We need a palm-sized camera quadcopter for our web shop: a first drone for kids and a desk toy for their parents, flown indoors only, with no wind or rain. It should record 1280 x 720 video to an ordinary microSD card (15 x 11 x 1 mm), with no propellers in the picture. Plan on 100,000 a year. It ships in a moulded pocket 80 mm square and 28 mm deep, and it has to fit with the blades in any position, because bent blades on arrival are our worst return. Keep it under 17 g. I want five minutes of flight from a 3.7 V battery, and lift of at least one and a half times its weight.

It will hit things. It should survive a 1.5 m fall onto a wooden floor, and shut itself down if a propeller gets caught in hair or a curtain. Owners must be able to change propellers by hand and see which one goes where. A child mustn't be able to take the battery out without a tool. We already have the handset and the USB charge lead. The lead has its own charge controller and ends in a two-pin plug at 1.25 mm pitch.

Factory cost should stay under 11 dollars without handset, lead and card, so be hard on part count and hand work. We have the usual toy and small-electronics suppliers: sheet metal and stamping, rubber and plastics moulders, turned parts, die cutters, circuit board assembly, wire forming, vacuum forming, machining and printed samples, plus catalogue motors, batteries and fasteners.

## Design

**What 17 g and an 80 mm pocket leave**

I count on 16 g, a weight of 0.157 N, so each rotor carries 39 mN in hover. Lift of 1.5 times the weight asks 59 mN of each.

I keep 5 mm free between blade tips and pocket wall, which leaves 70 mm for rotor spacing plus propeller diameter. Discs of 34 mm at 36 mm spacing would fit, but with only 2 mm between tips. I take 30.8 mm at 39 mm: 69.8 mm overall and 8.2 mm between discs. That leaves room for the arms to flex in a knock.

A fall from 1.5 m brings 0.016 x 9.81 x 1.5 = 0.24 J.

**Main choices**

| Question | Taken | Rejected, and why |
|---|---|---|
| Frame | The circuit board, with arms routed from it | A moulded ABS frame with a separate board. ABS is about nine times less stiff, so equal struts would be about 2.1 mm thick and 20 % heavier, with wires along every arm |
| Drive | Brushed coreless motors, propeller on the shaft | Brushless motors need six transistors each instead of one. Gearing adds gears and bearings at four corners |
| Battery place | Above the board | Below it, the cell would take the room of card and charge socket and lie right behind the belly that strikes the floor |
| Closing | Four screws from below | A child could pry snaps open |

The cost aim decides the first two.

**The board as frame**

The board is FR4, 1.0 mm thick. Each arm has two struts 1.9 mm wide that end in a ring, and copper on the struts replaces wiring. The end strut runs nearly in line with the rotor, so I let it carry the full thrust of 75 mN alone, 12.9 mm from its root: 0.97 N mm on a section modulus of 1.9 x 1² / 6 = 0.32 mm³, or 3.1 MPa. Flight hardly loads the arm. At 300 MPa that strut breaks under about 7 N at the rotor, so the fall governs.

A 3 mm wide tongue carries the antenna out behind the shells.

**Rotor power**

The motor is 5 mm across and 12.5 mm long, with 2.1 ohm and 60,000 rpm free speed at 3.7 V.

| Each rotor | Needed | Available |
|---|---|---|
| Torque at 45,000 rpm | 0.25 mN m | 0.25 mN m at 0.46 A; 1.0 at stall |
| Lift | 59 mN | about 75 mN, estimated |

Shaft power is 0.00025 x 4,712 = 1.2 W. An ideal 30.8 mm disc needs 0.49 W for 75 mN, so the estimate asks 41 % of ideal, which is plausible at this size. The motor's own two bronze sleeves carry the shaft.

Four stalled motors would draw 4 x 1.76 = 7.0 A at full voltage. The controller therefore starts them with 40 % pulses (2.8 A), and stops all four within 0.2 s when the supply dips.

**Holding a motor without screws**

A nylon holder is pushed down through the ring until its collar rests on the board. Two barbed tongues catch underneath, and four crush ribs take up the play. The motor then goes in from above, under two hooked fingers. Once in, its can stands about 0.04 mm behind the tongues, so the barbs cannot spring back. The holder's lower end is also the landing foot.

**Propellers an owner can change**

Three small ribs in the bore grip the 0.8 mm shaft, with an estimated 5 to 10 N. White propellers turn anticlockwise, black ones clockwise. A white spot, 2 mm across and not yet in the model, is to be printed on top of the front left and rear right arms, which take the white pair; the two dark arms take the black. A raised ring at the blade roots also marks the anticlockwise hand.

**A clear picture**

The lens sits low in the nose, 9.15 mm above the floor, and looks 6° down. The foremost blade tip passes about 12.5 mm above the lens and 13.7 mm ahead of it. That is 42° above level and 48° above the lens axis, so the camera module must have less than 90° of vertical view.

The camera drops into a cradle in the lower shell, and a canopy rib presses on its foam pad. The card lies under the board and is pulled out from the left.

**Battery and heat**

The canopy takes a pouch of 6 x 12 x 26 mm. It is ordered as 150 mAh, but I count on 110 mAh at that size. In hover each motor gives 0.25 x 39 / 75 = 0.13 mN m and takes 0.255 A. With the electronics that is 0.25 + 4 x 0.255 = 1.27 A, or 4.7 W; five minutes would use 106 mAh, and the whole 110 mAh would last 5.2. Brisk flight at 7.3 W lasts 0.11 x 3.7 / 7.3 h = 3.3 minutes. Both times are upper limits, because the controller ends the flight at 3.4 V with some charge left.

Of the 1.27 A, about 0.25 A feeds electronics and makes 0.9 W of heat, which has to leave through the walls of a closed canopy.

**Materials and processes at 100,000 a year**

| Piece | Material | Process | What it asks of the shape |
|---|---|---|---|
| Frame board | FR4 | etched, printed, populated, routed | flat profile, rounded inside corners |
| Upper shell | ABS | injection moulding, two slides | 1.0 mm wall, 1.4 mm behind recessed flanks |
| Lower shell | ABS | injection moulding, straight pull | 1.15 mm wall, openings in floor or rim |
| Motor holder, 4 | PA6 | injection moulding, side cores | hooks and barbs reachable by steel |
| Propeller, 2 of each hand | PA6 | injection moulding, twisted parting | blade about 0.6 mm thick over most of its length |
| Foam pads, 3, and cell liner | adhesive foam | die cutting | flat, one thickness each |
| Motors, cell, camera, connectors, switch, screws | various | bought | |

PA6 bends at the snaps and blades where ABS would sooner crack. ABS shrinks little, which suits two shells that meet along a long seam.

**Leads**

Each motor has two 0.5 mm leads. They leave through a window in the holder, on the side toward the middle, and are soldered under the arm. Two 0.8 mm cell leads loop down inside the canopy to the board.

**Assembly and service**

1. Solder the connectors, switch and chips to the board.
2. Snap in the holders, press in the motors, solder their leads.
3. Fit the lower shell from below.
4. Lower in the camera and latch its flex.
5. Stick on the pads, then the cell with its liner, and solder the cell.
6. Set the canopy on its pegs and drive four 1.2 x 6 mm screws.
7. Push on the propellers and insert the card.

Propellers and card need no tools. A motor needs two solder joints undone; the cell needs the canopy off, two joints undone and its foam peeled away.

**Check against the brief**

| Target | Verdict |
|---|---|
| 80 x 80 x 28 mm pocket | Met: 69.8 x 69.8 x 23.8 mm, blades turning |
| Under 17 g | Not shown: about 16 g as modelled is an estimate, too near the limit until every piece is weighed. The larger cell, canopy and struts asked for below must fit in the 1 g left. The cell alone would add about 3.4 x (0.164 / 0.11 - 1) = 1.7 g, so weight has to be saved elsewhere |
| Five minutes of flight | Missed: at most 3.3 minutes in brisk flight. Hover would last 5.2 on the whole 110 mAh, but the end at 3.4 V leaves part of that unused, so I don't count on five there either. Brisk flight needs at least 7.3 / 3.7 / 12 = 0.164 Ah, so a larger cell and canopy; their weight and the lift left have to be worked out |
| Lift 1.5 times weight | To be tested: estimated 300 / 157 = 1.9 at 3.7 V, but only 228 / 157 = 1.45 at 3.2 V. The controller therefore ends the flight at 3.4 V, where 250 / 157 = 1.6 is left. At 17 g that falls to 250 / 167 = 1.5, with nothing to spare, and the larger cell must be sized for this earlier end |
| 1280 x 720 to microSD | Not shown: camera and card socket suit, but the processor's data sheet must confirm that it records this size |
| No propellers in the picture | To be tested: it needs a module with under 90° of vertical view |
| 1.5 m fall | Missed on paper. An end strut stores only about 0.006 J before it breaks; blades, holders and shells must take the rest. It breaks at 2 x 0.006 / 7 = 0.0017 m of bend, too little for a plain belly, 3 mm above the feet and higher toward the tail, to touch the floor. Crossed ribs under the lower shell therefore reach down to 1 mm, in front of the charge port and at the tail, and touch before the struts break in a flat fall. For a fall on one arm, wider struts have to be worked out and tested, at some weight |
| Stops when caught | To be tested. At full throttle one blocked rotor adds about 1.76 - 0.46 = 1.3 A; how to tell its dip from a throttle surge has to be worked out first |
| Propellers by hand, no mix-ups | To be tested with owners, the pull as well as the marks: the ring is only 0.08 mm high and easy to miss, so colour marks the hand, with matching print still to come on the arms |
| Battery needs a tool | Met: four cross-recess screws |
| Existing charge lead | Met in pins and pitch, two at 1.25 mm; the socket's key is to be checked against the plug |
| Existing handset | Not shown: the buyer has yet to give its radio protocol, which the board's radio must match |
| First drone for kids | Open: the blade tips run bare at 4,712 x 0.0154 = 73 m/s. The buyer must name age and markets, whose toy rules may call for guards |
| Indoor use | Met; the openings round card, charge socket and switch would let rain in |
| 100,000 a year | Processes suit it: moulded, die-cut and panel-made pieces. Mould cavities and cycle times for 400,000 holders and as many propellers are still to be worked out |
| Under 11 dollars | Not costed. The board as frame, brushed direct drive and snap-in motors serve it; quotes and the time for ten hand-soldered leads must be added up before release |

Through a vent or window in the canopy a pin could reach the pouch and set it on fire, so the canopy has none. Beside the front arms its wall is thicker, which narrows the slit along the board's edge from 0.65 to 0.15 mm. The heat inside must be measured.

Two more weak spots stay open. The fingers' grip on the motor may halve as nylon takes up water. A hard pull on a propeller could also lift the motor past its hooks, so the owner should pinch the fingers while pulling. The hooks' hold in damp nylon has to be worked out against the propeller's 5 to 10 N; if it is less, they must reach further over the can.

Not yet in the model that follows:

- wider struts: these hold up its release
- larger cell and canopy, and the weight saved to carry them: these hold it up too
- white spots on the front left and rear right arms: the board's print must have them before release

design.py (build123d, millimetres) builds the pieces and their assembly, and ends with product, the parts list, where each made piece names the folder of its shop programs. Its other words: bodies: what moves as one, the first standing still; joins: how the copies of a body hold; joints: a tree, each at 0 in the pose drawn; holds_by: the pair that keeps a setting, or hand, or load; flexible: thin and springy; stops: copies that meet at the end of a range; cables: drawn only; order: each copy with the way it comes from, and how far; show: about six seconds of the product at work; yearly: how many are made in a year; spec: the ratings, loads, sizes and flows of such a product; drives: what moves each axis; balances: it walks, flies, swims or balances. Part 1 of 2:

FILE: design.py
"""Nano camera quadcopter. The nose points to -x, the aircraft's left is -y."""
import functools
import math

from build123d import *


# ---- Layout
ARM = 19.5                          # each rotor axis from the middle, along x and along y
BOARD_Z, BOARD_T = 8.4, 1.0
SEAM = BOARD_Z + BOARD_T            # the shells meet level with the board's upper face
DRAFT = 1.0
# name: (sign of x, sign of y, hand: 1 turns anticlockwise from above, angle of the blades)
ROTORS = {"front left": (-1, -1, 1, -53), "front right": (-1, 1, -1, 50), "rear right": (1, 1, 1, -46), "rear left": (1, -1, -1, 40)}

# ---- Frame board; corners are (x, y, radius) of one side, and of the rear arm
SEAT_D, KEYWAY_D, KEY_D, KEYWAY_AT = 6.5, 1.2, 1.0, 3.1
ARM_EDGE = [(3.0, 8.3, 3), (13.3, 22.3, 4), (18.0, 24.8, 5), (22.0, 24.4, 2.5), (24.3, 21.8, 1), (24.3, 18.2, 1.5), (23.0, 16.0, 2)]
ARM_GAP = [(13.5, 7.25, 3), (6.6, 7.25, 0.6), (5.5, 8.5, 0.6), (13.0, 18.7, 0.7), (15.0, 17.6, 2)]
STRUT_W, STRUT_ROOT_Y, STRUT_TIP_Y = 1.9, 6.6, 14.7
STRUT_X = {-1: (18.4, 19.6), 1: (19.7, 20.1)}       # outer edge of the end struts, at root and tip
BAY_X, BAY_Y = -14.8, 4.5                           # the camera's bay
TAIL_X = 19.4
TONGUE_X, TONGUE_Y = 27.1, (-0.4, 2.6)              # it carries the antenna
SCREWS = [(x, side * y) for x, y in ((-11.55, 5.7), (17.0, 4.8)) for side in (-1, 1)]
SCREW_D, SCREW_L, SCREW_CLEAR, SCREW_PILOT, SCREW_Z = 1.2, 6, 1.4, 1.0, 7.3
MOTOR_PADS = [(14.4, 19.9), (15.4, 22.1)]           # plus and minus, under each arm
CELL_PADS = [(-8.5, -5.9), (-8.5, 5.9)]             # plus and minus
# The tray's tail peg passes through the board into the canopy; its two nose pegs stand in the canopy's front corners
TAIL_PEG, NOSE_PEG, PEG_D, PEG_HOLE, PEG_H = (17.7, 2.4), (-19.05, 4.8), 1.2, 1.3, 1.4
LAMPS = {-1: (19.8, 23.7, 0), 1: (17.8, 23.55, 18)}     # x, y and angle of the lamp on each arm

# ---- Shells
WALLS, FLANK_WALL = {1: 1.0, -1: 1.15}, 1.4        # canopy and tray, thick enough for the melt to fill
LEAN = 0.03                         # the sides lean in from the seam, for draft
# x, half width at the seam, height and fullness of the canopy, depth and fullness of the tray
HULL = [(-23, 4.2, 3.8, 2.2, 4.6, 2.5), (-19, 7.1, 7.8, 2.3, 5.4, 2.6), (-14, 8.4, 10.0, 2.9, 5.9, 2.7), (-8, 8.9, 11.1, 3.2, 5.8, 2.9), (-3, 9.0, 11.3, 3.2, 4.8, 3.2),
        (2, 8.9, 11.3, 3.2, 4.45, 3.3), (8, 8.7, 11.1, 3.1, 4.35, 3.4), (14, 8.4, 10.1, 2.9, 3.65, 3.4), (22, 7.6, 7.2, 2.8, 2.1, 3.4)]
# distance from the seam, x of the nose, x of the tail
ENDS = {1: [(-1, -21.93, 21.8), (2, -21.8, 20.55), (5, -21.25, 19.1), (8, -19.8, 17.9), (12, -16.4, 16.3)],
        -1: [(-1, -21.93, 21.7), (1.5, -21.75, 20.9), (3, -21.25, 20.3), (4.5, -20.25, 19.5), (7, -17.0, 17.5)]}
NOSE_R, TAIL_R, CORNER_R = 11.4, 30, 0.8
# x, half width, height of the edges, rise of the crown
SPINE = [(-13, 3.3, 18.9, 0.35), (-8, 3.2, 20.6, 0.2), (-4, 3.2, 21.05, 0.1), (1, 3.2, 21.25, 0.08), (7, 3.3, 20.95, 0.1), (11, 3.5, 20.1, 0.25), (14, 3.6, 19.0, 0.3)]
RIM_GUARD = (-8.6, -5.8, 7.4)       # between these x the canopy's wall comes in to this y, so that no pin passes the board's edge to the cell
OVAL_X, OVAL_Z, OVAL_HALF, OVAL_DROOP, OVAL_DEPTH, PANEL_DEPTH = 6.7, 16.5, (9.7, 2.95), 0.8, 0.3, 0.5
PANELS = [[(-0.7, 14.5, 0.2), (1.85, 14.15, 0.2), (1.85, 18.3, 0.2), (-0.7, 17.6, 0.5)],
          [(2.95, 13.9, 0.2), (7.4, 13.7, 0.2), (7.4, 18.6, 0.2), (2.95, 18.5, 0.2)],
          [(8.45, 13.65, 0.2), (14.4, 14.1, 0.2), (14.4, 17.0, 0.2), (11.5, 18.05, 8), (8.45, 18.5, 0.2)]]
CARD_OPENING = [(-8.1, 10.4, 0), (-7.9, 4.75, 2), (-2.0, 6.1, 12), (7.75, 6.25, 0.2), (7.9, 10.4, 0)]
NOSE_TAB = [(-20.95, 1.75), (-20.85, 3.5), (-20.3, 3.15), (-20.35, 1.9)]
NOSE_TAB_Z, NOSE_TAB_SLOPE = 15.5, (1.15, -0.55)
GUSSETS = {-1: (-17.1, 1.3, 9.6, 3.3, 0.7), 1: (18.9, 1.4, 10.1, 3.6, 0)}
GUSSET_ROOT_Y, LUG_W, LUG_H = 7.0, 1.3, 1.2
BOSS_D, PILOT_DEPTH, WELL_D, WELL_WALL = 3.0, 5.8, 2.5, 0.95
FRONT_BOSS_D, WEB_LEAD = 2.8, 1.2   # a web, from so far ahead of its screw, joins each of the canopy's rear bosses to the flank
BELLY_X, BELLY_SIZE, BELLY_Z = -10.1, (6.8, 5.8), 3.15
SKID_X, SKID_SIZE, SKID_Z = (-16.6, 17.6), (3.4, 5.0), 1.0      # crossed ribs under the tray meet the floor before the end struts break
BELLY_STRIP = [(-7.4, 10), (-6.0, 5.0, 1.5), (7.7, 5.0, 0.6), (7.7, 10)]      # the edge of the floor under the side openings
RIB_T, PLAY, BOARD_PLAY = 1.1, 0.1, 0.2     # round the camera, and round the board's routed edge

# ---- Camera
LENS_AT, LENS_TILT, LENS_OPENING_D = (-21.2, 0, 9.15), 6, 7.0
BARREL_D, BARREL_L, NECK_D, MOUNT_AT, MOUNT_L, MOUNT_W = 6.6, 1.8, 5.6, 3.0, 2.4, 6.4      # behind the barrel
FLEX_W, FLEX_T, FLEX_Z = 5.4, 0.2, SEAM + 0.45
CRADLE_Y, CRADLE_X, LIP_H, BACK_H, CHEEK_H, LEAD_IN = 1.7, (-18.9, -14.5), 0.4, 1.6, 1.2, 0.5     # the camera's seat in the tray
PRESS_RIB_T = 1.2                   # the rib across the canopy that presses on the camera's pad

# ---- Motor holder
SLEEVE_R, FOOT_R, FINGER_R, HOLDER_H = 3.2, 2.95, 3.1, 17.4
COLLAR_R, COLLAR_H, COLLAR_NOTCH = 3.95, 1.6, 1.8
FINGER_RIB_W, FINGER_RIB_X, HOOK_X, HOOK_W = 1.3, (3.55, 3.25), 2.1, 3.0
SLIT_X, SLIT_Z, RAMP_Z, RAMP_W = (0.8, 1.3), 6.1, 4.8, 0.6
# Each tongue bends 0.2 through the seat; its barb's sloping face then bears on the seat's lower edge and draws the collar down
BARB_R, BARB_SLOPE, BARB_LAND, BARB_L = 3.45, 30, 0.1, 0.9
CRUSH_D, CRUSH = 1.0, 0.04          # four crush ribs stand so far into the seat's wall, and the barbs into its edge
FINGER_EDGE = [(1.3, 11.4), (1.8, 11.8), (2.05, 15.2), (2.35, 15.8)]   # x and z of the fingers' sides
WINDOW_W, WINDOW_Z, FLOOR_Z, FLOOR_T, FLOOR_W = 3.7, 5.1, 2.3, 0.65, 2.6
LEG_W, LEG_GAP, TOE_GAP, TOE_T, HEEL_X, HEEL_R = 1.9, 4.4, 2.7, 0.8, 2.45, 0.7
BORE_DRAFT = 0.5
HOOK_RAMP = 0.2                     # the hooks' faces slope, to take up the motor's length
FINGER_GRIP, FINGER_GRIP_Z = 0.1, (14.5, 14.9)      # between these heights each finger steps in by so much, and grips the can under its hook

# ---- Motor
MOTOR_D, MOTOR_L, MOTOR_Z, CAN_T, CAP_H = 5.0, 12.5, 4.1, 0.25, 0.4
SHAFT_D, SHAFT_OUT, CAP_LUG_D, CAP_LUG_AT = 0.8, 4.5, 0.7, (-1.3, 1.4)
TUBE_D, BUSH_D, BUSH_L, MAGNET_D, COIL_D = 1.9, 1.5, 1.2, 3.4, (3.65, 4.15)
MAGNET_Z, COIL_Z = (3.0, 11.0), (2.0, 11.7)
MOTOR_TOP = MOTOR_Z + MOTOR_L
VOLTS, MOTOR_OHMS, FREE_RPM, FREE_AMPS = 3.7, 2.1, 60000, 0.03
STALL_AMPS = VOLTS / MOTOR_OHMS
TORQUE_PER_AMP = (VOLTS - FREE_AMPS * MOTOR_OHMS) / (FREE_RPM * math.pi / 30)       # N m
FULL_RPM, FULL_TORQUE = 45000, 0.00025      # where motor and propeller balance at full throttle

# ---- Propeller
HUB_D, HUB_Z, HUB_H, HUB_BORE = 3.1, 16.9, 6.9, 0.85
HUB_BORE_L = MOTOR_TOP + SHAFT_OUT - HUB_Z      # the hub seats on the shaft's end
GRIP_D, GRIP_W, GRIP_L = 0.7, 0.16, 1.2         # three narrow ribs at the bottom of the bore crush on the shaft and hold with 5 to 10 N
# radius, chord, pitch angle, thickness, height of the chord's middle over the hub's foot
BLADE = [(0.5, 2.5, 27, 0.7, 4.45), (2.5, 3.2, 23, 0.66, 4.5), (5, 4.1, 18.5, 0.63, 4.55), (8, 4.6, 15, 0.62, 4.6), (11, 4.3, 12.5, 0.62, 4.7),
         (13.5, 3.3, 11, 0.62, 4.7), (14.8, 2.1, 10.5, 0.55, 4.75), (15.4, 0.7, 10, 0.4, 4.8)]
BLADE_EDGE = 0.25
RING_AT, RING_D, RING_H = 3.0, (0.6, 1.1), 0.08      # a raised ring at the blades' roots tells the anticlockwise propeller from the other

# ---- Cell and what stands on the board
# The cell is as large as the canopy takes with 0.5 for swelling and 0.3 for its width
CELL_SIZE, CELL_R, CELL_END_L, CELL_AT, CELL_TILT = (26, 12, 6), 2.5, 4, (-11.3, 0, 12.95), 6
CELL_PLAY, CELL_STOP_W, CELL_STOP_H = 0.3, 8.4, 1.5     # a rib in the canopy stops the pouch in front, and the rear screw bosses behind
# Two pads carry the cell, on the video processor and on the board, and a liner between them covers the parts below; a third pad lies on the camera
PAD_SIZE, PAD_R, PAD_SQUEEZE, CELL_PADS_AT = (3, 6, 1.0), 0.5, 0.35, [(9.35, 1.2), (24.1, 0)]
LINER_SIZE = (11.5, 8, 0.5)
VIDEO_AT, VIDEO_W, VIDEO_H = (-0.3, 2.0), 7, 1.6
FLEX_SOCKET_AT, FLEX_SOCKET_SIZE = (-11.6, 0), (3.2, 6.8, 1.0)
CARD_SIZE, CARD_T, CARD_NOTCH_Y, CARD_Y = (11, 15, 1.0), 0.76, 6.5, -8.6       # microSD
CARD_SOCKET_SIZE, CARD_OUT = (11.95, 11.4, 1.42), 4.0                  # Molex 104031; the card stands out of it, to be pulled by its grip
CARD_SOCKET_AT = (1.4, CARD_Y + CARD_OUT + CARD_SOCKET_SIZE[1] / 2)
CHARGE_AT, CHARGE_SIZE = (-10.2, 0), (4.25, 3.7, 4.7)                   # two pins at 1.25 mm
SWITCH_AT, SWITCH_SIZE, SWITCH_TRAVEL, KNOB_W, KNOB_L = (11.0, 0), (2.7, 6.7, 1.5), 1.5, 1.2, 1.7
FINGER_WELL_X, FINGER_WELL = 11.3, (6.6, 10.8, 3.2)
LEAD_D, CELL_LEAD_D = 0.5, 0.8
LEAD_OFFSETS = {**dict.fromkeys(ROTORS, (-0.9, 0.2)), "front right": (0.3, 1.0)}     # of plus and minus in the holder's window, outward from the rotor's axis


def between(rows, x):
    """The row at x, on curves that pass through the given rows and never overshoot them."""
    rates = [[(v - u) / (b[0] - a[0]) for u, v in zip(a, b)] for a, b in zip(rows, rows[1:])]
    slopes = [rates[0], *([2 * p * q / (p + q) if p * q > 0 else 0 for p, q in zip(a, b)] for a, b in zip(rates, rates[1:])), rates[-1]]
    k = min(max(sum(r[0] <= x for r in rows) - 1, 0), len(rows) - 2)
    h = rows[k + 1][0] - rows[k][0]
    t = (x - rows[k][0]) / h
    return [(1 + 2 * t) * (1 - t) ** 2 * a + t * (1 - t) ** 2 * h * p + t * t * (3 - 2 * t) * b + t * t * (t - 1) * h * q
            for a, b, p, q in zip(rows[k], rows[k + 1], slopes[k], slopes[k + 1])]


def steps(first, last, count):
    return [first + (last - first) * k / (count - 1) for k in range(count)]


def outline(corners, plane=Plane.XY):
    """A face through corners (u, v) or (u, v, radius) on a plane."""
    if sum(a[0] * b[1] - b[0] * a[1] for a, b in zip(corners, corners[1:] + corners[:1])) < 0:
        corners = corners[::-1]
    points = [Vector(*c[:2]) for c in corners]
    edges, turns = [], []
    for k, (p, c) in enumerate(zip(points, corners)):
        a, b = (points[k - 1] - p).normalized(), (points[(k + 1) % len(points)] - p).normalized()
        radius, half = c[2] if len(c) > 2 else 0, math.acos(a.dot(b)) / 2
        turns.append((p + a * radius / math.tan(half), p + (a + b).normalized() * (radius / math.sin(half) - radius), p + b * radius / math.tan(half), radius))
    for (start, middle, end, radius), after in zip(turns, turns[1:] + turns[:1]):
        if radius:
            edges.append(Edge.make_three_point_arc(start, middle, end))
        edges.append(Edge.make_line(end, after[0]))
    return plane * Face(Wire(edges))


def prism(corners, plane, length):
    return Solid.extrude(outline(corners, plane), plane.z_dir * length)


def block(x, y, z):
    return Solid.make_box(abs(x[1] - x[0]), abs(y[1] - y[0]), abs(z[1] - z[0]), Plane((min(x), min(y), min(z))))


def both_sides(shapes):
    return [s for shape in shapes for s in (shape, shape.mirror(Plane.XZ))]


def level(z):
    return Plane.XY.offset(z)


# ---------------------------------------------------------------- the shells' bodies

def hull_row(x, side, inset=0.0, flank=0.0):
    """Half width, height and fullness of the canopy (side 1) or tray (-1) at x, drawn in by inset, and by flank more along the recessed flanks."""
    pick = lambda at: [between(HULL, at)[k] for k in ((1, 2, 3) if side > 0 else (1, 4, 5))]
    (w, h, n), before, after = pick(x), pick(x - 0.5), pick(x + 0.5)
    extra = between([(-24, 0), (-7, 0), (-1, flank), (23, flank)], x)[1]
    return w - (inset + extra) * math.hypot(1, after[0] - before[0]), h - inset * math.hypot(1, after[1] - before[1]), n


def hull_point(w, h, n, angle):
    """y and height on a section, on the ray at that angle of its unit square."""
    reach = (abs(math.cos(angle)) ** n + abs(math.sin(angle)) ** n) ** (-1 / n)
    rise = h * reach * math.sin(angle)
    return (w - LEAN * rise) * reach * math.cos(angle), rise


@functools.cache
def hull(side, inset=0.0, flank=0.0):
    """The long body of a shell; an inset one runs on past the seam."""
    past, sections = 0.3 * bool(inset), []
    for x in steps(HULL[0][0], HULL[-1][0], 19):
        w, h, n = hull_row(x, side, inset, flank)
        points = [Vector(x, y, SEAM + side * (rise - past)) for y, rise in (hull_point(w, h + past, n, a) for a in steps(0, math.pi, 17))]
        ways = [Vector(0, -LEAN, way * side) * (h * math.pi / 16) for way in (1, -1)]
        sections.append(Wire([Edge.make_spline(points, ways, parameters=list(range(17)), scale=False), Edge.make_line(points[-1], points[0])]))
    return Solid.make_loft(sections)


def ends(side, inset=0.0, reach=10):
    """What lies between the nose's dome and the sloping tail."""
    sections = []
    for rise in steps(ENDS[side][0][0], ENDS[side][-1][0], 9):
        (_, nose, tail), after, z = between(ENDS[side], rise), between(ENDS[side], rise + 0.1), SEAM + side * rise
        nose, tail = nose + inset * math.hypot(1.05, (after[1] - nose) * 10), tail - inset * math.hypot(1, (after[2] - tail) * 10)
        a, b = reach ** 2 / (2 * NOSE_R), reach ** 2 / (2 * TAIL_R)
        front = Edge.make_bezier((nose + a, reach, z), (nose - a, 0, z), (nose + a, -reach, z))
        back = Edge.make_bezier((tail - b, -reach, z), (tail + b, 0, z), (tail - b, reach, z))
        sections.append(Wire([front, Edge.make_line(front @ 1, back @ 0), back, Edge.make_line(back @ 1, front @ 0)]))
    return Solid.make_loft(sections)


@functools.cache
def skin(side):
    """A shell as one plain solid, with its tail corners rounded."""
    with BuildPart() as body:
        add(hull(side))
        add(ends(side), mode=Mode.INTERSECT)
        fillet([e for e in body.edges() if e.bounding_box().size.Z > 1 and e.bounding_box().min.X > 10], CORNER_R)
    return body.solid()


@functools.cache
def room(side):
    with BuildPart() as body:
        add(hull(side, WALLS[side], (FLANK_WALL - WALLS[side]) * (side > 0)))
        add(ends(side, WALLS[side]), mode=Mode.INTERSECT)
    return body.solid()


def spine():
    sections = []
    for x in steps(SPINE[0][0], SPINE[-1][0], 12):
        _, w, z, crown = between(SPINE, x)
        corners = [(x, w, z), (x, w + 0.8, z - 1.4), (x, -w - 0.8, z - 1.4), (x, -w, z)]
        sections.append(Wire([Edge.make_three_point_arc(corners[-1], (x, 0, z + crown), corners[0]), *(Edge.make_line(a, b) for a, b in zip(corners, corners[1:]))]))
    return Solid.make_loft(sections)


def oval_recess():
    """The dish in the left flank: its floor sinks under the skin inside the oval and stands clear of it outside."""
    grid = []
    for x in steps(OVAL_X - OVAL_HALF[0] - 1, OVAL_X + OVAL_HALF[0] + 1, 27):
        row, along, (w, h, n) = [], (x - OVAL_X) / OVAL_HALF[0], hull_row(x, 1)
        for angle in steps(0.26, 1.08, 25):
            (y, rise), (y2, rise2) = hull_point(w, h, n, angle), hull_point(w, h, n, angle + 0.01)
            across = (SEAM + rise - OVAL_Z + OVAL_DROOP * along ** 2) / OVAL_HALF[1]
            depth = OVAL_DEPTH * math.tanh(3.5 * (1 - abs(along) ** 2.4 - abs(across) ** 2.4))
            row.append(Vector(x, -y, SEAM + rise) + Vector(0, rise2 - rise, y2 - y).normalized() * depth)
        grid.append(row)
    return Solid.extrude(Face.make_surface_from_array_of_points(grid, tol=0.005), (0, -6, 0))


def side_prisms(shapes, start=4.6):
    return [prism(corners, Plane.XZ.offset(start), 6) for corners in shapes]


def nose_tab():
    (x, y), (dx, dy) = NOSE_TAB[0], NOSE_TAB_SLOPE
    return prism(NOSE_TAB, level(SEAM + 3.4), 5).split(Plane((x, y, NOSE_TAB_Z), z_dir=(-dx, -dy, 1)), Keep.BOTTOM)


def gusset(end, side):
    """The fin that stands on an end strut (side 1), or the lug that lies under it (-1)."""
    x, thick, toe, height, sweep = GUSSETS[end]
    if side > 0:
        sizes = [(SEAM, thick, toe), (SEAM + 0.4, thick - 0.02, toe - 0.1), (SEAM + height, thick - 0.15, GUSSET_ROOT_Y + 0.2)]
    else:
        x, sweep, sizes = end * (strut_x(end, toe) - STRUT_W / 2), 0, [(BOARD_Z, LUG_W, toe), (BOARD_Z - LUG_H, LUG_W - 0.1, toe - 0.5)]
    at = lambda off, y, r=0: (x + off + sweep * (toe - y), y, r)
    root = GUSSET_ROOT_Y - 1.5
    return Solid.make_loft([outline([at(-t / 2, root), at(t / 2, root), at(t / 2, y, 0.15), at(-t / 2, y, 0.15)], level(z)).outer_wire() for z, t, y in sizes], ruled=True)


def rim_openings(side):
    """What is cut out of a shell's rim: the lens opening, and in the tray the side openings and the notches for struts and tongue."""
    r, z, play = LENS_OPENING_D / 2, LENS_AT[2], BOARD_PLAY
    lens = Plane((-24, 0, z), x_dir=(0, 1, 0), z_dir=(1, 0, 0))
    if side > 0:
        return [Solid.make_cylinder(r, 5, lens)]
    mouth = Wire([Edge.make_three_point_arc((-r, 0), (0, -r), (r, 0)), *Wire.make_polygon([(r, 0), (r, 1), (-r, 1), (-r, 0)], close=False).edges()])
    notches = [prism([(end * (strut_x(end, y) + shift), y) for y, shift in ((BAY_Y - play, play), (11, play), (11, -STRUT_W - play), (BAY_Y - play, -STRUT_W - play))], level(BOARD_Z), 2) for end in (-1, 1)]
    notches.append(block((TAIL_X, 23), (STRUT_ROOT_Y - 0.5, 11), (BOARD_Z, SEAM + 1)))       # the corner behind the strut would be too thin to fill
    return [Solid.extrude(lens * Face(mouth), (5, 0, 0)), prism(CARD_OPENING, Plane.XZ.offset(-12), 24), *both_sides([*notches, prism(BELLY_STRIP, level(BELLY_Z), 7)]),
            block((18, 23), (TONGUE_Y[0] - play, TONGUE_Y[1] + play), (BOARD_Z - PLAY, SEAM + 1))]


def strut_x(end, y):
    root, tip = STRUT_X[end]
    return root + (tip - root) * (y - STRUT_ROOT_Y) / (STRUT_TIP_Y - STRUT_ROOT_Y)


def post(x, y, d, z, height, taper, way):
    """A round post that is joined to the wall along way, and widens by taper from z."""
    sections = []
    for rise in (0, height):
        r = d / 2 + abs(rise) * math.tan(math.radians(taper))
        sections.append(Plane((x, y, z + rise), x_dir=way, z_dir=(0, 0, 1)) * Wire([Edge.make_three_point_arc((0, r), (-r, 0), (0, -r)),
                        *Wire.make_polygon([(0, -r), (6, -r), (6, r), (0, r)], close=False).edges()]))
    return Solid.make_loft(sections, ruled=True)


def to_wall(x, y):
    return (0, math.copysign(1, y), 0) if x < 0 else (1, 0, 0)


def camera_point(along, up):
    """x and z of a point on the camera, along its axis from the lens face and above that axis."""
    c, s = math.cos(math.radians(LENS_TILT)), math.sin(math.radians(LENS_TILT))
    return LENS_AT[0] + along * c - up * s, LENS_AT[2] + along * s + up * c


def fin(corners, y, root_z, free_z):
    """A rib along x at y, through corners (x, z), drafted from its root to its free edge."""
    lean = abs(root_z - free_z) * math.tan(math.radians(DRAFT / 2))
    wedge = prism([(y - RIB_T / 2, free_z), (y + RIB_T / 2, free_z), (y + RIB_T / 2 + lean, root_z), (y - RIB_T / 2 - lean, root_z)], Plane.YZ.offset(-30), 60)
    with BuildPart() as rib:
        add(prism(corners, Plane.XZ.offset(-y - 1), 2))
        add(wedge, mode=Mode.INTERSECT)
    return rib.solid()


@functools.cache
def canopy_outside():
    """The canopy with all that is formed from outside, before it is hollowed."""
    with BuildPart() as panels:
        add(both_sides(side_prisms(PANELS)))
        add(hull(1, PANEL_DEPTH), mode=Mode.SUBTRACT)
    with BuildPart() as body:
        add(skin(1))
        add(spine())
        add(both_sides([oval_recess()]), mode=Mode.SUBTRACT)
        add(panels.solids(), mode=Mode.SUBTRACT)
        add(both_sides([nose_tab(), gusset(-1, 1), gusset(1, 1)]))
    return body.solid()


def cell_point(along, up):
    """x and z of a point on the cell, along it from its taped end and above its underside."""
    c, s = math.cos(math.radians(CELL_TILT)), math.sin(math.radians(CELL_TILT))
    return CELL_AT[0] + along * c + up * s, CELL_AT[2] - along * s + up * c


def cross_rib(front, back, width):
    """A rib that hangs across the canopy from its roof; front and back are x and z of its lower edges."""
    top, slope = SEAM + 12, math.tan(math.radians(DRAFT))
    lean = (top - front[1]) * slope
    with BuildPart() as rib:
        add(prism([front, back, (back[0] + lean, top), (front[0] - lean, top)], Plane.XZ.offset(-width), 2 * width))
        add(prism([(side * (width / 2 + (z - front[1]) * slope), z) for side, z in ((-1, SEAM), (1, SEAM), (1, top), (-1, top))], Plane.YZ.offset(-30), 60), mode=Mode.INTERSECT)
    return rib.solid()


@functools.cache
def canopy_inside():
    """The canopy's hollow, round its screw bosses, the peg's socket, the rib on the camera's pad and the cell's stop."""
    up, middle = MOUNT_W / 2 + PAD_SIZE[2] * (1 - PAD_SQUEEZE), MOUNT_AT + MOUNT_L / 2
    stop_x, stop_z = cell_point(CELL_END_L, CELL_SIZE[2] - CELL_STOP_H)
    (rear_x, rear_y), height, tail = SCREWS[-1], 11, HULL[-1][0]
    web_x, lean = rear_x - WEB_LEAD, height * math.tan(math.radians(DRAFT))
    web = prism([(web_x, SEAM), (tail, SEAM), (tail, SEAM + height), (web_x - lean, SEAM + height)], Plane.XZ.offset(rear_y), 6)
    a, b, inner = RIM_GUARD
    guard = Solid.make_loft([outline([(a - d, inner - d), (b + d, inner - d), (b + d, 10), (a - d, 10)], level(z)).outer_wire() for z, d in ((SEAM, 0), (SEAM + height, lean))], ruled=True)
    with BuildPart() as hollow:
        add(room(1))
        for x, y in [*SCREWS, TAIL_PEG]:
            add(post(x, y, FRONT_BOSS_D if x < 0 else BOSS_D, SEAM, height, DRAFT / 2, to_wall(x, y)), mode=Mode.SUBTRACT)
        add(both_sides([web, guard]), mode=Mode.SUBTRACT)
        add(cross_rib(camera_point(middle - PRESS_RIB_T / 2, up), camera_point(middle + PRESS_RIB_T / 2, up), PAD_SIZE[1]), mode=Mode.SUBTRACT)
        add(cross_rib((stop_x - CELL_PLAY - RIB_T, stop_z), (stop_x - CELL_PLAY, stop_z), CELL_STOP_W), mode=Mode.SUBTRACT)
        for places, d, depth in ((SCREWS, SCREW_PILOT, PILOT_DEPTH), ([TAIL_PEG], PEG_HOLE, 3 * PEG_H)):
            with Locations([(x, y, SEAM) for x, y in places]):
                Cylinder(d / 2, depth, align=(Align.CENTER, Align.CENTER, Align.MIN))
                Cone(d / 2 + 0.15, d / 2, 0.3, align=(Align.CENTER, Align.CENTER, Align.MIN))
    return hollow.solid()


def make_upper_shell():
    with BuildPart() as shell:
        add(canopy_outside())
        add(canopy_inside(), mode=Mode.SUBTRACT)
        add(rim_openings(1), mode=Mode.SUBTRACT)
    return shell.part


@functools.cache
def tray_outside():
    """The tray with its belly pad, lugs, screw wells and ports, before it is hollowed."""
    with BuildPart() as body:
        add(skin(-1))
        with BuildSketch(level(BELLY_Z)):
            with Locations((BELLY_X, 0)):
                RectangleRounded(*BELLY_SIZE, 2.2)
        extrude(amount=1.2, taper=-35)
        for skid_x in SKID_X:
            for size in ((SKID_SIZE[0], RIB_T), (RIB_T, SKID_SIZE[1])):
                with BuildSketch(level(SKID_Z)):
                    with Locations((skid_x, 0)):
                        Rectangle(*size)
                extrude(amount=BOARD_Z - 1 - SKID_Z, taper=-DRAFT / 2)
        add(both_sides([gusset(-1, -1), gusset(1, -1)]))
        add([post(x, y, WELL_D, SCREW_Z, -5, DRAFT, to_wall(x, y)) for x, y in SCREWS], mode=Mode.SUBTRACT)
        with BuildSketch(level(BELLY_Z - 1)):
            with Locations(CHARGE_AT):                  # port of the charge socket
                RectangleRounded(CHARGE_SIZE[0] + 0.5, CHARGE_SIZE[1] + 0.5, 0.3)
            with Locations((FINGER_WELL_X, SWITCH_AT[1])):
                RectangleRounded(*FINGER_WELL)
        extrude(amount=5, mode=Mode.SUBTRACT)
    return body.solid()


def peg(x, y, root_z):
    top, r = SEAM + PEG_H, PEG_D / 2
    return turned([(0, root_z), (r + (SEAM - root_z) * math.tan(math.radians(DRAFT / 2)), root_z), (r, SEAM), (r - 0.01, top - 0.6), (r - 0.25, top), (0, top)]).moved(Location((x, y, 0)))


@functools.cache
def nose_guide():
    """A nose peg, and the cheek that leads the camera in and holds the board by its bay."""
    inner, top, foot = MOUNT_W / 2 + PLAY, SEAM + CHEEK_H, BELLY_Z
    outer, back = BAY_Y - PLAY, camera_point(MOUNT_AT + MOUNT_L, -MOUNT_W / 2)[0]
    lean = (top - foot) * math.tan(math.radians(DRAFT / 2))
    with BuildPart() as guide:
        add(prism([(inner - lean, foot), (outer + lean, foot), (outer, top - LEAD_IN), (outer - 0.2, top), (inner + LEAD_IN, top), (inner, top - 2 * LEAD_IN)], Plane.YZ.offset(-30), 30))
        add(prism([(NOSE_PEG[0] - 0.3, foot), (NOSE_PEG[0] - 0.2, top), (back - 0.4, top, 0.4), (back - 0.3, foot)], Plane.XZ.offset(-10), 10), mode=Mode.INTERSECT)
        add(peg(*NOSE_PEG, foot))
    return guide.solid()


def tray_guides():
    """The tops of the pegs and cheeks, which stand above the tray's seam."""
    return [*both_sides([nose_guide().split(level(BOARD_Z - 0.5))]), peg(*TAIL_PEG, BOARD_Z - 0.5)]


@functools.cache
def tray_inside():
    """The tray's hollow, round its screw bosses, the guides and the camera's cradle."""
    front, back = camera_point(MOUNT_AT - PLAY, -MOUNT_W / 2), camera_point(MOUNT_AT + MOUNT_L + FLEX_T + PLAY, -MOUNT_W / 2)
    lip, stop = front[1] + LIP_H, back[1] + BACK_H
    cradle = [(CRADLE_X[0], 3), (CRADLE_X[0] + 0.05, lip), (front[0] - 0.2, lip), front, back, (back[0] + 0.02, stop - 2 * LEAD_IN), (back[0] + LEAD_IN, stop), (CRADLE_X[1] + 0.3, stop), (CRADLE_X[1] + 0.4, 3)]
    with BuildPart() as hollow:
        add(room(-1))
        add([post(x, y, WELL_D + 2 * WELL_WALL, BOARD_Z, -6, DRAFT, to_wall(x, y)) for x, y in SCREWS], mode=Mode.SUBTRACT)
        add(post(*TAIL_PEG, PEG_D + 0.6, BOARD_Z, -6, DRAFT, to_wall(*TAIL_PEG)), mode=Mode.SUBTRACT)
        add(both_sides([fin(cradle, CRADLE_Y, 3, SEAM), nose_guide()]), mode=Mode.SUBTRACT)
        with Locations([(x, y, BOARD_Z) for x, y in SCREWS]):
            Cylinder(SCREW_CLEAR / 2, BOARD_Z - SCREW_Z, align=(Align.CENTER, Align.CENTER, Align.MAX))
        # the rebate for the board's long edges
        gap_x, gap_y, _ = ARM_GAP[0]
        edge = [(STRUT_W - STRUT_X[-1][0], STRUT_ROOT_Y), (-gap_x, gap_y), (gap_x, gap_y), (STRUT_X[1][0] - STRUT_W, STRUT_ROOT_Y)]
        add(prism([(x, side * (y + BOARD_PLAY)) for side in (1, -1) for x, y in edge[::side]], level(BOARD_Z), BOARD_T + 0.3))
    return hollow.solid()


def make_lower_shell():
    with BuildPart() as shell:
        add(tray_outside())
        add(tray_inside(), mode=Mode.SUBTRACT)
        add(rim_openings(-1), mode=Mode.SUBTRACT)
        add(tray_guides())
    return shell.part


# ---------------------------------------------------------------- frame board

def board_edge():
    """Corners of the board's rim, and of the four gaps between the struts."""
    arm = lambda end: [(end * x, y, r) for x, y, r in [*ARM_EDGE, (STRUT_X[end][1], STRUT_TIP_Y, 1.5)]]
    half = [(BAY_X, BAY_Y, 0.5), (-strut_x(-1, BAY_Y), BAY_Y, 0.5), *arm(-1)[::-1], *arm(1)]
    tongue = [(TAIL_X, TONGUE_Y[1], 0.5), (TONGUE_X, TONGUE_Y[1], 0.5), (TONGUE_X, TONGUE_Y[0], 0.5), (TAIL_X, TONGUE_Y[0], 0.5)]
    gaps = [[(end * x, side * y, r) for x, y, r in [*ARM_GAP, (STRUT_X[end][1] - STRUT_W + 0.02, STRUT_TIP_Y + 0.2, 1), (STRUT_X[end][0] - STRUT_W, STRUT_ROOT_Y, 0.5)]] for end in (-1, 1) for side in (-1, 1)]
    return half + tongue + [(x, -y, r) for x, y, r in half[::-1]], gaps


def make_frame_board():
    rim, gaps = board_edge()
    with BuildPart() as board:
        with BuildSketch():
            add(outline(rim))
            add([outline(gap) for gap in gaps], mode=Mode.SUBTRACT)
            with GridLocations(2 * ARM, 2 * ARM, 2, 2):
                Circle(SEAT_D / 2, mode=Mode.SUBTRACT)
                with GridLocations(2 * KEYWAY_AT, 0, 2, 1):        # keyways that clock the holder
                    Circle(KEYWAY_D / 2, mode=Mode.SUBTRACT)
            with Locations(SCREWS):
                Circle(SCREW_CLEAR / 2, mode=Mode.SUBTRACT)
            with Locations(TAIL_PEG):
                Circle(PEG_HOLE / 2, mode=Mode.SUBTRACT)
        extrude(amount=BOARD_T)
    return board.part


# ---------------------------------------------------------------- motor holder

def holder_bores(bottom=FLOOR_Z):
    """The seat of the motor: its middle opens upward, and a strip under each hook, as wide as the gap between the toes, opens downward."""
    r, slope, knee = MOTOR_D / 2, math.tan(math.radians(BORE_DRAFT)), MOTOR_TOP - 0.01
    with BuildPart() as middle:
        with Locations((0, 0, MOTOR_Z)):
            Cone(r, r + slope * HOLDER_H, HOLDER_H, align=(Align.CENTER, Align.CENTER, Align.MIN))
        add([block((way * HOOK_X, way * 4), (-TOE_GAP / 2, TOE_GAP / 2), (0, 30)) for way in (-1, 1)], mode=Mode.SUBTRACT)
    with BuildPart() as outer:
        side = [(r - grip + slope * (knee - z), z) for z, grip in zip((bottom, *FINGER_GRIP_Z, knee), (0, 0, FINGER_GRIP, FINGER_GRIP))]
        revolve(outline([(0, bottom), *side, (HOOK_X, MOTOR_TOP + HOOK_RAMP), (0, MOTOR_TOP + HOOK_RAMP)], Plane.XZ), axis=Axis.Z)
        add(block((-4, 4), (-TOE_GAP / 2, TOE_GAP / 2), (bottom, 30)), mode=Mode.INTERSECT)
    return middle.solid(), outer.solid()


def holder_window():
    return prism([(-WINDOW_W / 2, FLOOR_Z), (WINDOW_W / 2, FLOOR_Z), (WINDOW_W / 2, WINDOW_Z, 0.7), (-WINDOW_W / 2, WINDOW_Z, 0.7)], Plane.YZ.offset(-5), 10)


def foot_gap():
    return prism([(-LEG_GAP / 2, TOE_T, 0.4), (LEG_GAP / 2, TOE_T, 0.4), (LEG_GAP / 2, FLOOR_Z), (-LEG_GAP / 2, FLOOR_Z)], Plane.YZ.offset(-5), 10)


def make_motor_holder():
    hook_z, fall, edge_r = MOTOR_TOP + 0.03, math.tan(math.radians(BARB_SLOPE)), SEAT_D / 2 + CRUSH
    tongue_z, crest_z = (BOARD_Z - (r - edge_r) * fall for r in (SLEEVE_R - 0.15, BARB_R))
    side_gap = [(SLIT_X[0], tongue_z), (SLIT_X[0], SLIT_Z, 0.24), (SLIT_X[1], SLIT_Z, 0.24), *FINGER_EDGE, (FINGER_EDGE[-1][0], hook_z), (HOOK_X, hook_z),
                (HOOK_X, HOLDER_H - 0.4), (HOOK_X + 0.5, HOLDER_H), (HOOK_X + 0.5, HOLDER_H + 1)]
    leg_cut = [(LEG_W / 2 - 0.35, -0.01), (LEG_W / 2, 0.3), (LEG_W / 2 + 0.05, FLOOR_Z, 0.7), (HEEL_X, FLOOR_Z, HEEL_R), (HEEL_X + 0.2, WINDOW_Z - 1), (5, WINDOW_Z - 1), (5, -0.01)]
    with BuildPart() as collar:
        with BuildSketch(Plane.XZ):
            with BuildLine():
                rim = Polyline((SLEEVE_R, SEAM + COLLAR_H), (0, SEAM + COLLAR_H), (0, SEAM), (COLLAR_R, SEAM), (COLLAR_R, SEAM + 0.45))
                RadiusArc(rim @ 1, rim @ 0, 1.4)
            make_face()
        revolve(axis=Axis.Z)
        add(block((-5, 5), (-SLEEVE_R - 0.1, SLEEVE_R + 0.1), (0, 20)), mode=Mode.INTERSECT)
        add(block((-5, 5), (-COLLAR_NOTCH / 2, COLLAR_NOTCH / 2), (0, 20)), mode=Mode.SUBTRACT)
    with BuildPart() as barbs:
        revolve(outline([(SLEEVE_R - 0.2, crest_z - BARB_L), (BARB_R, crest_z - BARB_LAND), (BARB_R, crest_z), (SLEEVE_R - 0.15, tongue_z), (SLEEVE_R - 0.2, tongue_z)], Plane.XZ), axis=Axis.Z)
        add(block((-SLIT_X[0], SLIT_X[0]), (-5, 5), (0, 20)), mode=Mode.INTERSECT)
    with BuildPart() as holder:
        add(outline([(0, 0), (FOOT_R, 0, 0.4), (SLEEVE_R - 0.08, FLOOR_Z), (SLEEVE_R, SLIT_Z), (SLEEVE_R, SEAM), (SLEEVE_R + 0.1, SEAM), (FINGER_R, HOLDER_H, 0.3), (0, HOLDER_H)], Plane.XZ))
        revolve(axis=Axis.Z)
        add(collar.solids())
        # the rib of each finger, and the key under it
        (foot, top), tip = FINGER_RIB_X, FINGER_EDGE[-1][1]
        add(prism([(-foot, SEAM), (foot, SEAM), (top, tip), (top - 0.4, tip + 0.4), (0.4 - top, tip + 0.4), (-top, tip)], Plane.XZ.offset(-FINGER_RIB_W / 2), FINGER_RIB_W))
        with Locations((0, 0, SEAM)), GridLocations(2 * KEYWAY_AT - 0.15, 0, 2, 1):
            Cylinder(KEY_D / 2, BOARD_T - 0.1, align=(Align.CENTER, Align.CENTER, Align.MAX))
        # the crush ribs, and the barbs that catch under the board; the motor, once in, backs both
        crush = turned([(0, BOARD_Z - 0.4), (CRUSH_D / 2 - 0.15, BOARD_Z - 0.4), (CRUSH_D / 2, BOARD_Z + 0.1), (CRUSH_D / 2, SEAM), (0, SEAM)])
        with PolarLocations(edge_r - CRUSH_D / 2, 4, 45):
            add(crush)
        add(barbs.solids())
        ramp = [(SLEEVE_R - 0.07, RAMP_Z), (SEAT_D / 2 + 0.08, crest_z - BARB_LAND)]
        add(prism(ramp + [(-y, z) for y, z in ramp[::-1]], Plane.YZ.offset(-RAMP_W / 2), RAMP_W))
        add(holder_bores(), mode=Mode.SUBTRACT)
        add(prism(side_gap + [(-c[0], *c[1:]) for c in side_gap[::-1]], Plane.XZ.offset(-5), 10), mode=Mode.SUBTRACT)
        add(both_sides([prism([(HOOK_W / 2, tip, 0.2), (5, tip - 0.8), (5, HOLDER_H + 1), (HOOK_W / 2 - 0.1, HOLDER_H + 1)], Plane.YZ.offset(-5), 10)]), mode=Mode.SUBTRACT)
        # the window for the leads, the floor under it, and the hooked feet
        add(holder_window(), mode=Mode.SUBTRACT)
        add(block((-FLOOR_W / 2, FLOOR_W / 2), (-WINDOW_W / 2, WINDOW_W / 2), (FLOOR_Z, FLOOR_Z + FLOOR_T)))
        add([prism([(way * c[0], *c[1:]) for c in leg_cut], Plane.XZ.offset(-5), 10) for way in (-1, 1)], mode=Mode.SUBTRACT)
        add([foot_gap(), block((-5, 5), (-TOE_GAP / 2, TOE_GAP / 2), (-1, TOE_T))], mode=Mode.SUBTRACT)
    return holder.part


# ---------------------------------------------------------------- propellers

def blade_plane(radius):
    """The plane of a blade's section: its x runs along the chord to the leading edge."""
    _, _, pitch, _, z = between(BLADE, radius)
    return Plane((radius, 0, z), x_dir=(0, math.cos(math.radians(pitch)), math.sin(math.radians(pitch))), z_dir=(1, 0, 0))


def propeller(hand):
    sections = []
    for radius, chord, _, thick, _ in BLADE:
        c = chord / 2
        back = Edge.make_spline([(c, BLADE_EDGE), (0.3 * c, thick), (-0.45 * c, 0.3 * BLADE_EDGE + 0.7 * thick), (-c, BLADE_EDGE)], parameters=[0, 0.35, 0.72, 1])
        sections.append(blade_plane(radius) * Wire([back, *Wire.make_polygon([(-c, BLADE_EDGE), (-c, 0), (c, 0), (c, BLADE_EDGE)], close=False).edges()]))
    blade, r = Solid.make_loft(sections), HUB_D / 2
    if hand > 0:
        with BuildPart() as marked:
            add(sleeve(*RING_D, 0, HUB_H).moved(Location((RING_AT, 0, 0))))
            add(blade.moved(Location((0, 0, RING_H))), mode=Mode.INTERSECT)
            add(blade)
    blade = marked.solid() if hand > 0 else blade.mirror(Plane.XZ)
    with BuildPart() as part:
        with BuildSketch(Plane.XZ.rotated((0, 0, 90))):
            with BuildLine():
                side = Polyline((0, HUB_H), (0, HUB_BORE_L), (HUB_BORE / 2, HUB_BORE_L), (HUB_BORE / 2, 0.3), (HUB_BORE / 2 + 0.15, 0), (r - 0.05, 0), (r, 3.5), (r, HUB_H - r))
                RadiusArc(side @ 1, side @ 0, -r)
            make_face()
        revolve(axis=Axis.Z)
        rib = prism([(HUB_BORE / 2 + 0.02, HUB_BORE_L - GRIP_L - 0.4), (HUB_BORE / 2 + 0.02, HUB_BORE_L), (GRIP_D / 2, HUB_BORE_L), (GRIP_D / 2, HUB_BORE_L - GRIP_L)], Plane.XZ.offset(-GRIP_W / 2), GRIP_W)
        add([rib.rotate(Axis.Z, angle) for angle in (0, 120, 240)])
        add([blade, blade.rotate(Axis.Z, 180)])
    return part.part


def make_propeller_anticlockwise():
    return propeller(1)


def make_propeller_clockwise():
    return propeller(-1)


# ---------------------------------------------------------------- the bought motor, part by part

def turned(corners):
    with BuildPart() as part:
        revolve(outline(corners, Plane.XZ), axis=Axis.Z)
    return part.part


def sleeve(bore, outer, z0, z1):
    return turned([(bore / 2, z0), (outer / 2, z0), (outer / 2, z1), (bore / 2, z1)])


def make_motor_can():
    r, neck = MOTOR_D / 2, TUBE_D / 2
    return turned([(r - CAN_T, CAP_H), (r, CAP_H), (r, MOTOR_L, 0.2), (BUSH_D / 2, MOTOR_L), (BUSH_D / 2, MAGNET_Z[0]), (neck, MAGNET_Z[0]), (neck, MAGNET_Z[1]),
                   (neck + CAN_T, MAGNET_Z[1]), (neck + CAN_T, MOTOR_L - CAN_T), (r - CAN_T, MOTOR_L - CAN_T)])


def make_motor_magnet():
    return sleeve(TUBE_D, MAGNET_D, *MAGNET_Z)


def make_motor_bearing():
    return sleeve(SHAFT_D + 0.04, BUSH_D, 0, BUSH_L)


def make_motor_cap():
    r = MOTOR_D / 2
    with BuildPart() as cap:
        add(turned([(0, 0), (r - 0.05, 0), (r - 0.05, CAP_H), (r - CAN_T, CAP_H), (r - CAN_T, 1.6), (r - 0.7, 1.6), (r - 0.7, 0.8), (0.9, 0.8), (0.9, 0.5), (0, 0.5)]))
        with Locations((CAP_LUG_AT[0], 0)), GridLocations(0, 2 * CAP_LUG_AT[1], 1, 2):      # between the sides of the holder's window, these lugs stop the motor from turning
            Cylinder(CAP_LUG_D / 2, 0.6, align=(Align.CENTER, Align.CENTER, Align.MAX))
    return cap.part

def make_motor_brush():
    with BuildPart() as brush:
        add(block((0.65, 0.75), (-1.4, 0.5), (1.1, 1.5)))
        add(block((0.65, 0.95), (-1.4, -1.1), (0.8, 1.5)))
    return brush.part


def make_motor_shaft():
    top = MOTOR_L + SHAFT_OUT
    return turned([(0, 0.53), (SHAFT_D / 2, 0.53, 0.2), (SHAFT_D / 2, top, 0.2), (0, top)])


def make_motor_winding():
    """The ironless winding, on the disc of its commutator."""
    (bore, outer), (z0, z1), disc = COIL_D, COIL_Z, MAGNET_Z[0] - 0.15
    return turned([(SHAFT_D / 2, 0.9), (0.63, 0.9), (0.63, z0 + 0.2), (bore / 2, z0 + 0.2), (bore / 2, z0), (outer / 2, z0), (outer / 2, z1), (bore / 2, z1), (bore / 2, disc), (SHAFT_D / 2, disc)])


# ---------------------------------------------------------------- camera, cell and the larger parts on the board

def along_lens(distance):
    return Plane.YZ.offset(distance)


def make_camera():
    with BuildPart() as camera:
        with BuildSketch(along_lens(0)):
            Circle(BARREL_D / 2)
        extrude(amount=BARREL_L)
        with BuildSketch(along_lens(0)):                # four notches for the focusing key
            with PolarLocations(BARREL_D / 2, 4, 8):
                Rectangle(0.7, 2.2)
        extrude(amount=0.9, mode=Mode.SUBTRACT)
        with BuildSketch(along_lens(BARREL_L)):
            Circle(NECK_D / 2)
        extrude(amount=MOUNT_AT - BARREL_L)
        with BuildSketch(along_lens(MOUNT_AT)):
            RectangleRounded(MOUNT_W, MOUNT_W, 0.3)
        extrude(amount=MOUNT_L)
        revolve(outline([(0, 0), (0, 1.1), (0.2, 0.9), (0.2, 0.7), (0.4, 0.55), (0.9, 0.55), (0.9, 0)]), axis=Axis.X, mode=Mode.SUBTRACT)
    return camera.part


def make_camera_lens():
    with BuildPart() as lens:
        revolve(outline([(0.3, 0), (0.3, 0.2, 0.5), (0.45, 0.55), (0.9, 0.55), (0.9, 0)]), axis=Axis.X)
    return lens.part


def make_camera_flex():
    """It carries the sensor on the mount's back, loops over and runs into its socket."""
    back, tip = MOUNT_AT + MOUNT_L + FLEX_T / 2, FLEX_SOCKET_AT[0] - FLEX_SOCKET_SIZE[0] / 2 + 1.8
    start, top, z = camera_point(back, -MOUNT_W / 2 + 0.1), camera_point(back, MOUNT_W / 2 + 0.5), FLEX_Z + FLEX_T / 2
    with BuildPart() as flex:
        with BuildSketch(Plane.XZ):
            with BuildLine():
                FilletPolyline(start, top, (top[0] + 1.5, top[1]), (top[0] + 1.9, z), (tip, z), radius=0.65)
                offset(amount=FLEX_T / 2, kind=Kind.ARC)
            make_face()
        extrude(amount=FLEX_W / 2, both=True)
    return flex.part


def make_flex_socket():
    length, width, height = FLEX_SOCKET_SIZE
    with BuildPart() as socket:
        Box(length, width, height, align=(Align.CENTER, Align.CENTER, Align.MIN))
        add(block((-length / 2, 1.85 - length / 2), (-FLEX_W / 2 - 0.03, FLEX_W / 2 + 0.03), (FLEX_Z - SEAM, FLEX_Z - SEAM + FLEX_T)), mode=Mode.SUBTRACT)
    return socket.part


def make_cell():
    length, width, height = CELL_SIZE
    with BuildPart() as cell:
        with BuildSketch(Plane.YZ.offset(CELL_END_L)):
            with Locations((0, height / 2)):
                RectangleRounded(width, height, CELL_R)
        extrude(amount=length - CELL_END_L)
        fillet(cell.edges().group_by(Axis.X)[-1], 0.8)
        fillet(cell.edges().group_by(Axis.X)[0], 0.5)
    return cell.part


def make_cell_end():
    """The sealed end with its tabs and protection board, wrapped in tape."""
    with BuildPart() as end:
        with BuildSketch(Plane.YZ):
            with Locations((0, CELL_SIZE[2] / 2 - 0.6)):
                RectangleRounded(7.4, 2.3, 1)
        with BuildSketch(Plane.YZ.offset(CELL_END_L)):
            with Locations((0, CELL_SIZE[2] / 2 - 0.1)):
                RectangleRounded(CELL_SIZE[1] - 1.6, 2.6, 1.1)
        loft()
    return end.part


def foam(size):
    """Self-adhesive on both faces, at its free thickness."""
    with BuildPart() as pad:
        with BuildSketch():
            RectangleRounded(*size[:2], PAD_R)
        extrude(amount=size[2])
    return pad.part


def make_foam_pad():
    return foam(PAD_SIZE)


def make_cell_liner():
    return foam(LINER_SIZE)


def make_video_processor():
    """LQFP-48, 7 x 7 mm, 0.5 mm pitch."""
    r = VIDEO_W / 2
    lead = [(r - 0.1, 0.85), (r + 0.4, 0.85), (r + 0.55, 0.14), (r + 1, 0.14), (r + 1, 0), (r + 0.43, 0), (r + 0.28, 0.71), (r - 0.1, 0.71)]
    with BuildPart() as chip:
        with BuildSketch(level(0.85)):
            Rectangle(VIDEO_W, VIDEO_W)
        face = chip.pending_faces[0]
        extrude(amount=VIDEO_H - 0.85, taper=12)
        extrude(face, amount=-0.7)
        add([prism(lead, Plane.XZ.offset(y - 0.11), 0.22).rotate(Axis.Z, angle) for angle in range(0, 360, 90) for y in steps(-2.75, 2.75, 12)])
    return chip.part


def make_card_socket():
    """Push-pull socket for a microSD card, as it hangs under the board; the mouth is at -y."""
    width, length, height = CARD_SOCKET_SIZE
    with BuildPart() as socket:
        Box(width, length, height, align=(Align.CENTER, Align.CENTER, Align.MAX))
        add(block((-CARD_SIZE[0] / 2 - 0.05, CARD_SIZE[0] / 2 + 0.05), (-length, CARD_Y + CARD_SIZE[1] - CARD_SOCKET_AT[1]), (-0.4, -0.4 - CARD_T - 0.04)), mode=Mode.SUBTRACT)
        with Locations((-CARD_SIZE[0] / 2, CARD_Y + CARD_NOTCH_Y - CARD_SOCKET_AT[1], 0)):       # the spring detent in the card's notch
            Cylinder(0.4, height, align=(Align.CENTER, Align.CENTER, Align.MAX))
    return socket.part


def make_memory_card():
    """microSD, contacts up, with its grip at y = 0 and its notch on the side of contact 1."""
    width, length, thick = CARD_SIZE
    notch = [(deep - width / 2, CARD_NOTCH_Y + y) for deep, y in ((0, -1.2), (0.7, -0.5), (0.7, 0.6), (0, 0.6))]
    with BuildPart() as card:
        add(prism([(width / 2, 0, 0.8), (-width / 2, 0, 0.8), *notch, (-width / 2, 8.6), (1.3 - width / 2, 9.9), (1.3 - width / 2, length, 0.8), (width / 2, length, 0.8)], Plane.XY, -CARD_T))
        add(block((0.8 - width / 2, width / 2 - 0.8), (0, 0.9), (0, -thick)))
    return card.part


def make_charge_socket():
    """Upright two-pin header at 1.25 mm pitch, mouth down."""
    length, width, height = CHARGE_SIZE
    with BuildPart() as socket:
        Box(length, width, height, align=(Align.CENTER, Align.CENTER, Align.MAX))
        Box(7.65, 2.2, 1.5, align=(Align.CENTER, Align.CENTER, Align.MAX))
        add([block((-length / 2 + 0.45, length / 2 - 0.45), (-1.15, 1.15), (-1.4, -height)), block((-0.9, 0.9), (1, width), (-2.4, -height))], mode=Mode.SUBTRACT)
        with Locations((0, -0.4, -1.4)), GridLocations(1.25, 0, 2, 1):
            Box(0.32, 0.32, 2.4, align=(Align.CENTER, Align.CENTER, Align.MAX))
    return socket.part


def make_switch():
    width, length, height = SWITCH_SIZE
    with BuildPart() as case:
        Box(width, length, height, align=(Align.CENTER, Align.CENTER, Align.MAX))
        add(block((-0.95, 0.95), (-1.2 - SWITCH_TRAVEL / 2, 1.2 + SWITCH_TRAVEL / 2), (-0.4, -height + 0.25)), mode=Mode.SUBTRACT)
        add(block((-KNOB_W / 2 - 0.05, KNOB_W / 2 + 0.05), (-(KNOB_W + SWITCH_TRAVEL) / 2, (KNOB_W + SWITCH_TRAVEL) / 2), (-0.4, -height)), mode=Mode.SUBTRACT)
    return case.part


def make_switch_knob():
    with BuildPart() as knob:
        add(block((-0.9, 0.9), (-1.15, 1.15), (-0.45, 0.3 - SWITCH_SIZE[2])))
        add(block((-KNOB_W / 2, KNOB_W / 2), (-KNOB_W / 2, KNOB_W / 2), (-0.45, -SWITCH_SIZE[2] - KNOB_L)))
    return knob.part


def make_screw():
    """Thread-forming cross-head screw for plastics."""
    with BuildPart() as screw:
        add(turned([(0, -SCREW_L), (0.3, -SCREW_L), (SCREW_D / 2, 0.6 - SCREW_L), (SCREW_D / 2, 0), (1.05, 0), (1.05, 0.6, 0.3), (0, 0.6)]))
        with BuildSketch(level(0.6)):
            Rectangle(1.3, 0.3)
            Rectangle(0.3, 1.3)
        extrude(amount=-0.45, mode=Mode.SUBTRACT)
    return screw.part


def at_rotor(name, z, angle=0):
    return Location((ROTORS[name][0] * ARM, ROTORS[name][1] * ARM, z), (0, 0, angle))


def at_blades(name):
    return at_rotor(name, HUB_Z, ROTORS[name][3])


ON_CAMERA = Location(LENS_AT, (0, -LENS_TILT, 0))
ON_CELL = Location(CELL_AT, (0, CELL_TILT, 0))

if __name__ == "__main__":
    holder, screw, pad = make_motor_holder(), make_screw(), make_foam_pad()
    anticlockwise, clockwise = make_propeller_anticlockwise(), make_propeller_clockwise()
    can, magnet, bearing, cap = make_motor_can(), make_motor_magnet(), make_motor_bearing(), make_motor_cap()
    brush, shaft, winding = make_motor_brush(), make_motor_shaft(), make_motor_winding()
    assembly = Compound(children=[
        Location((0, 0, BOARD_Z)) * make_frame_board(),  # Frame board-1
        Location((0, 0, 0)) * make_upper_shell(),  # Upper shell-1
        Location((0, 0, 0)) * make_lower_shell(),  # Lower shell-1
        *[at_rotor(name, 0) * holder for name in ROTORS],  # Motor holder
        *[at_rotor(name, MOTOR_Z) * can for name in ROTORS],  # Motor can
        *[at_rotor(name, MOTOR_Z) * magnet for name in ROTORS],  # Motor magnet
        *[at_rotor(name, MOTOR_Z + z) * bearing for name in ROTORS for z in (MAGNET_Z[0], MOTOR_L - BUSH_L)],  # Motor bearing
        *[at_rotor(name, MOTOR_Z, 90 + 90 * ROTORS[name][0]) * cap for name in ROTORS],  # Motor cap
        *[at_rotor(name, MOTOR_Z, angle) * brush for name in ROTORS for angle in (0, 180)],  # Motor brush
        *[at_rotor(name, MOTOR_Z) * shaft for name in ROTORS],  # Motor shaft
        *[at_rotor(name, MOTOR_Z) * winding for name in ROTORS],  # Motor winding
        at_blades("front left") * anticlockwise,  # Front left propeller-1
        at_blades("front right") * clockwise,  # Front right propeller-1
        at_blades("rear right") * anticlockwise,  # Rear right propeller-1
        at_blades("rear left") * clockwise,  # Rear left propeller-1
        ON_CAMERA * make_camera(),  # Camera-1
        ON_CAMERA * make_camera_lens(),  # Camera lens-1
        Location((0, 0, 0)) * make_camera_flex(),  # Camera flex-1
        Location((*FLEX_SOCKET_AT, SEAM)) * make_flex_socket(),  # Flex socket-1
        Location((*VIDEO_AT, SEAM)) * make_video_processor(),  # Video processor-1
        Location((*CARD_SOCKET_AT, BOARD_Z)) * make_card_socket(),  # Card socket-1
        Location((CARD_SOCKET_AT[0], CARD_Y, BOARD_Z - 0.42)) * make_memory_card(),  # Memory card-1
        Location((*CHARGE_AT, BOARD_Z)) * make_charge_socket(),  # Charge socket-1
        Location((*SWITCH_AT, BOARD_Z)) * make_switch(),  # Switch-1
        Location((SWITCH_AT[0], SWITCH_AT[1] - SWITCH_TRAVEL / 2, BOARD_Z)) * make_switch_knob(),  # Switch knob-1
        ON_CELL * make_cell(),  # Cell-1
        ON_CELL * make_cell_end(),  # Cell end-1
        ON_CELL * Location((*CELL_PADS_AT[0], -PAD_SIZE[2])) * pad,  # Foam pad-1
        ON_CAMERA * Location((MOUNT_AT + MOUNT_L - PAD_SIZE[0] / 2 - PLAY, 0, MOUNT_W / 2)) * pad,  # Foam pad-2
        ON_CELL * Location((*CELL_PADS_AT[1], -PAD_SIZE[2])) * pad,  # Foam pad-3
        ON_CELL * Location(((CELL_PADS_AT[0][0] + CELL_PADS_AT[1][0]) / 2, 0, -LINER_SIZE[2])) * make_cell_liner(),  # Cell liner-1
        *[Location((x, y, SCREW_Z), (180, 0, 0)) * screw for x, y in SCREWS],  # Screw
    ])


# ---------------------------------------------------------------- the product

def motor_parts(k):
    fixed = [f"Motor {part}-{k}" for part in ("can", "magnet", "cap")] + [f"Motor {part}-{n}" for part in ("bearing", "brush") for n in (2 * k - 1, 2 * k)]
    return fixed, [f"Motor shaft-{k}", f"Motor winding-{k}"]


def propeller_copy(name):
    return f"{name.capitalize()} propeller-1"
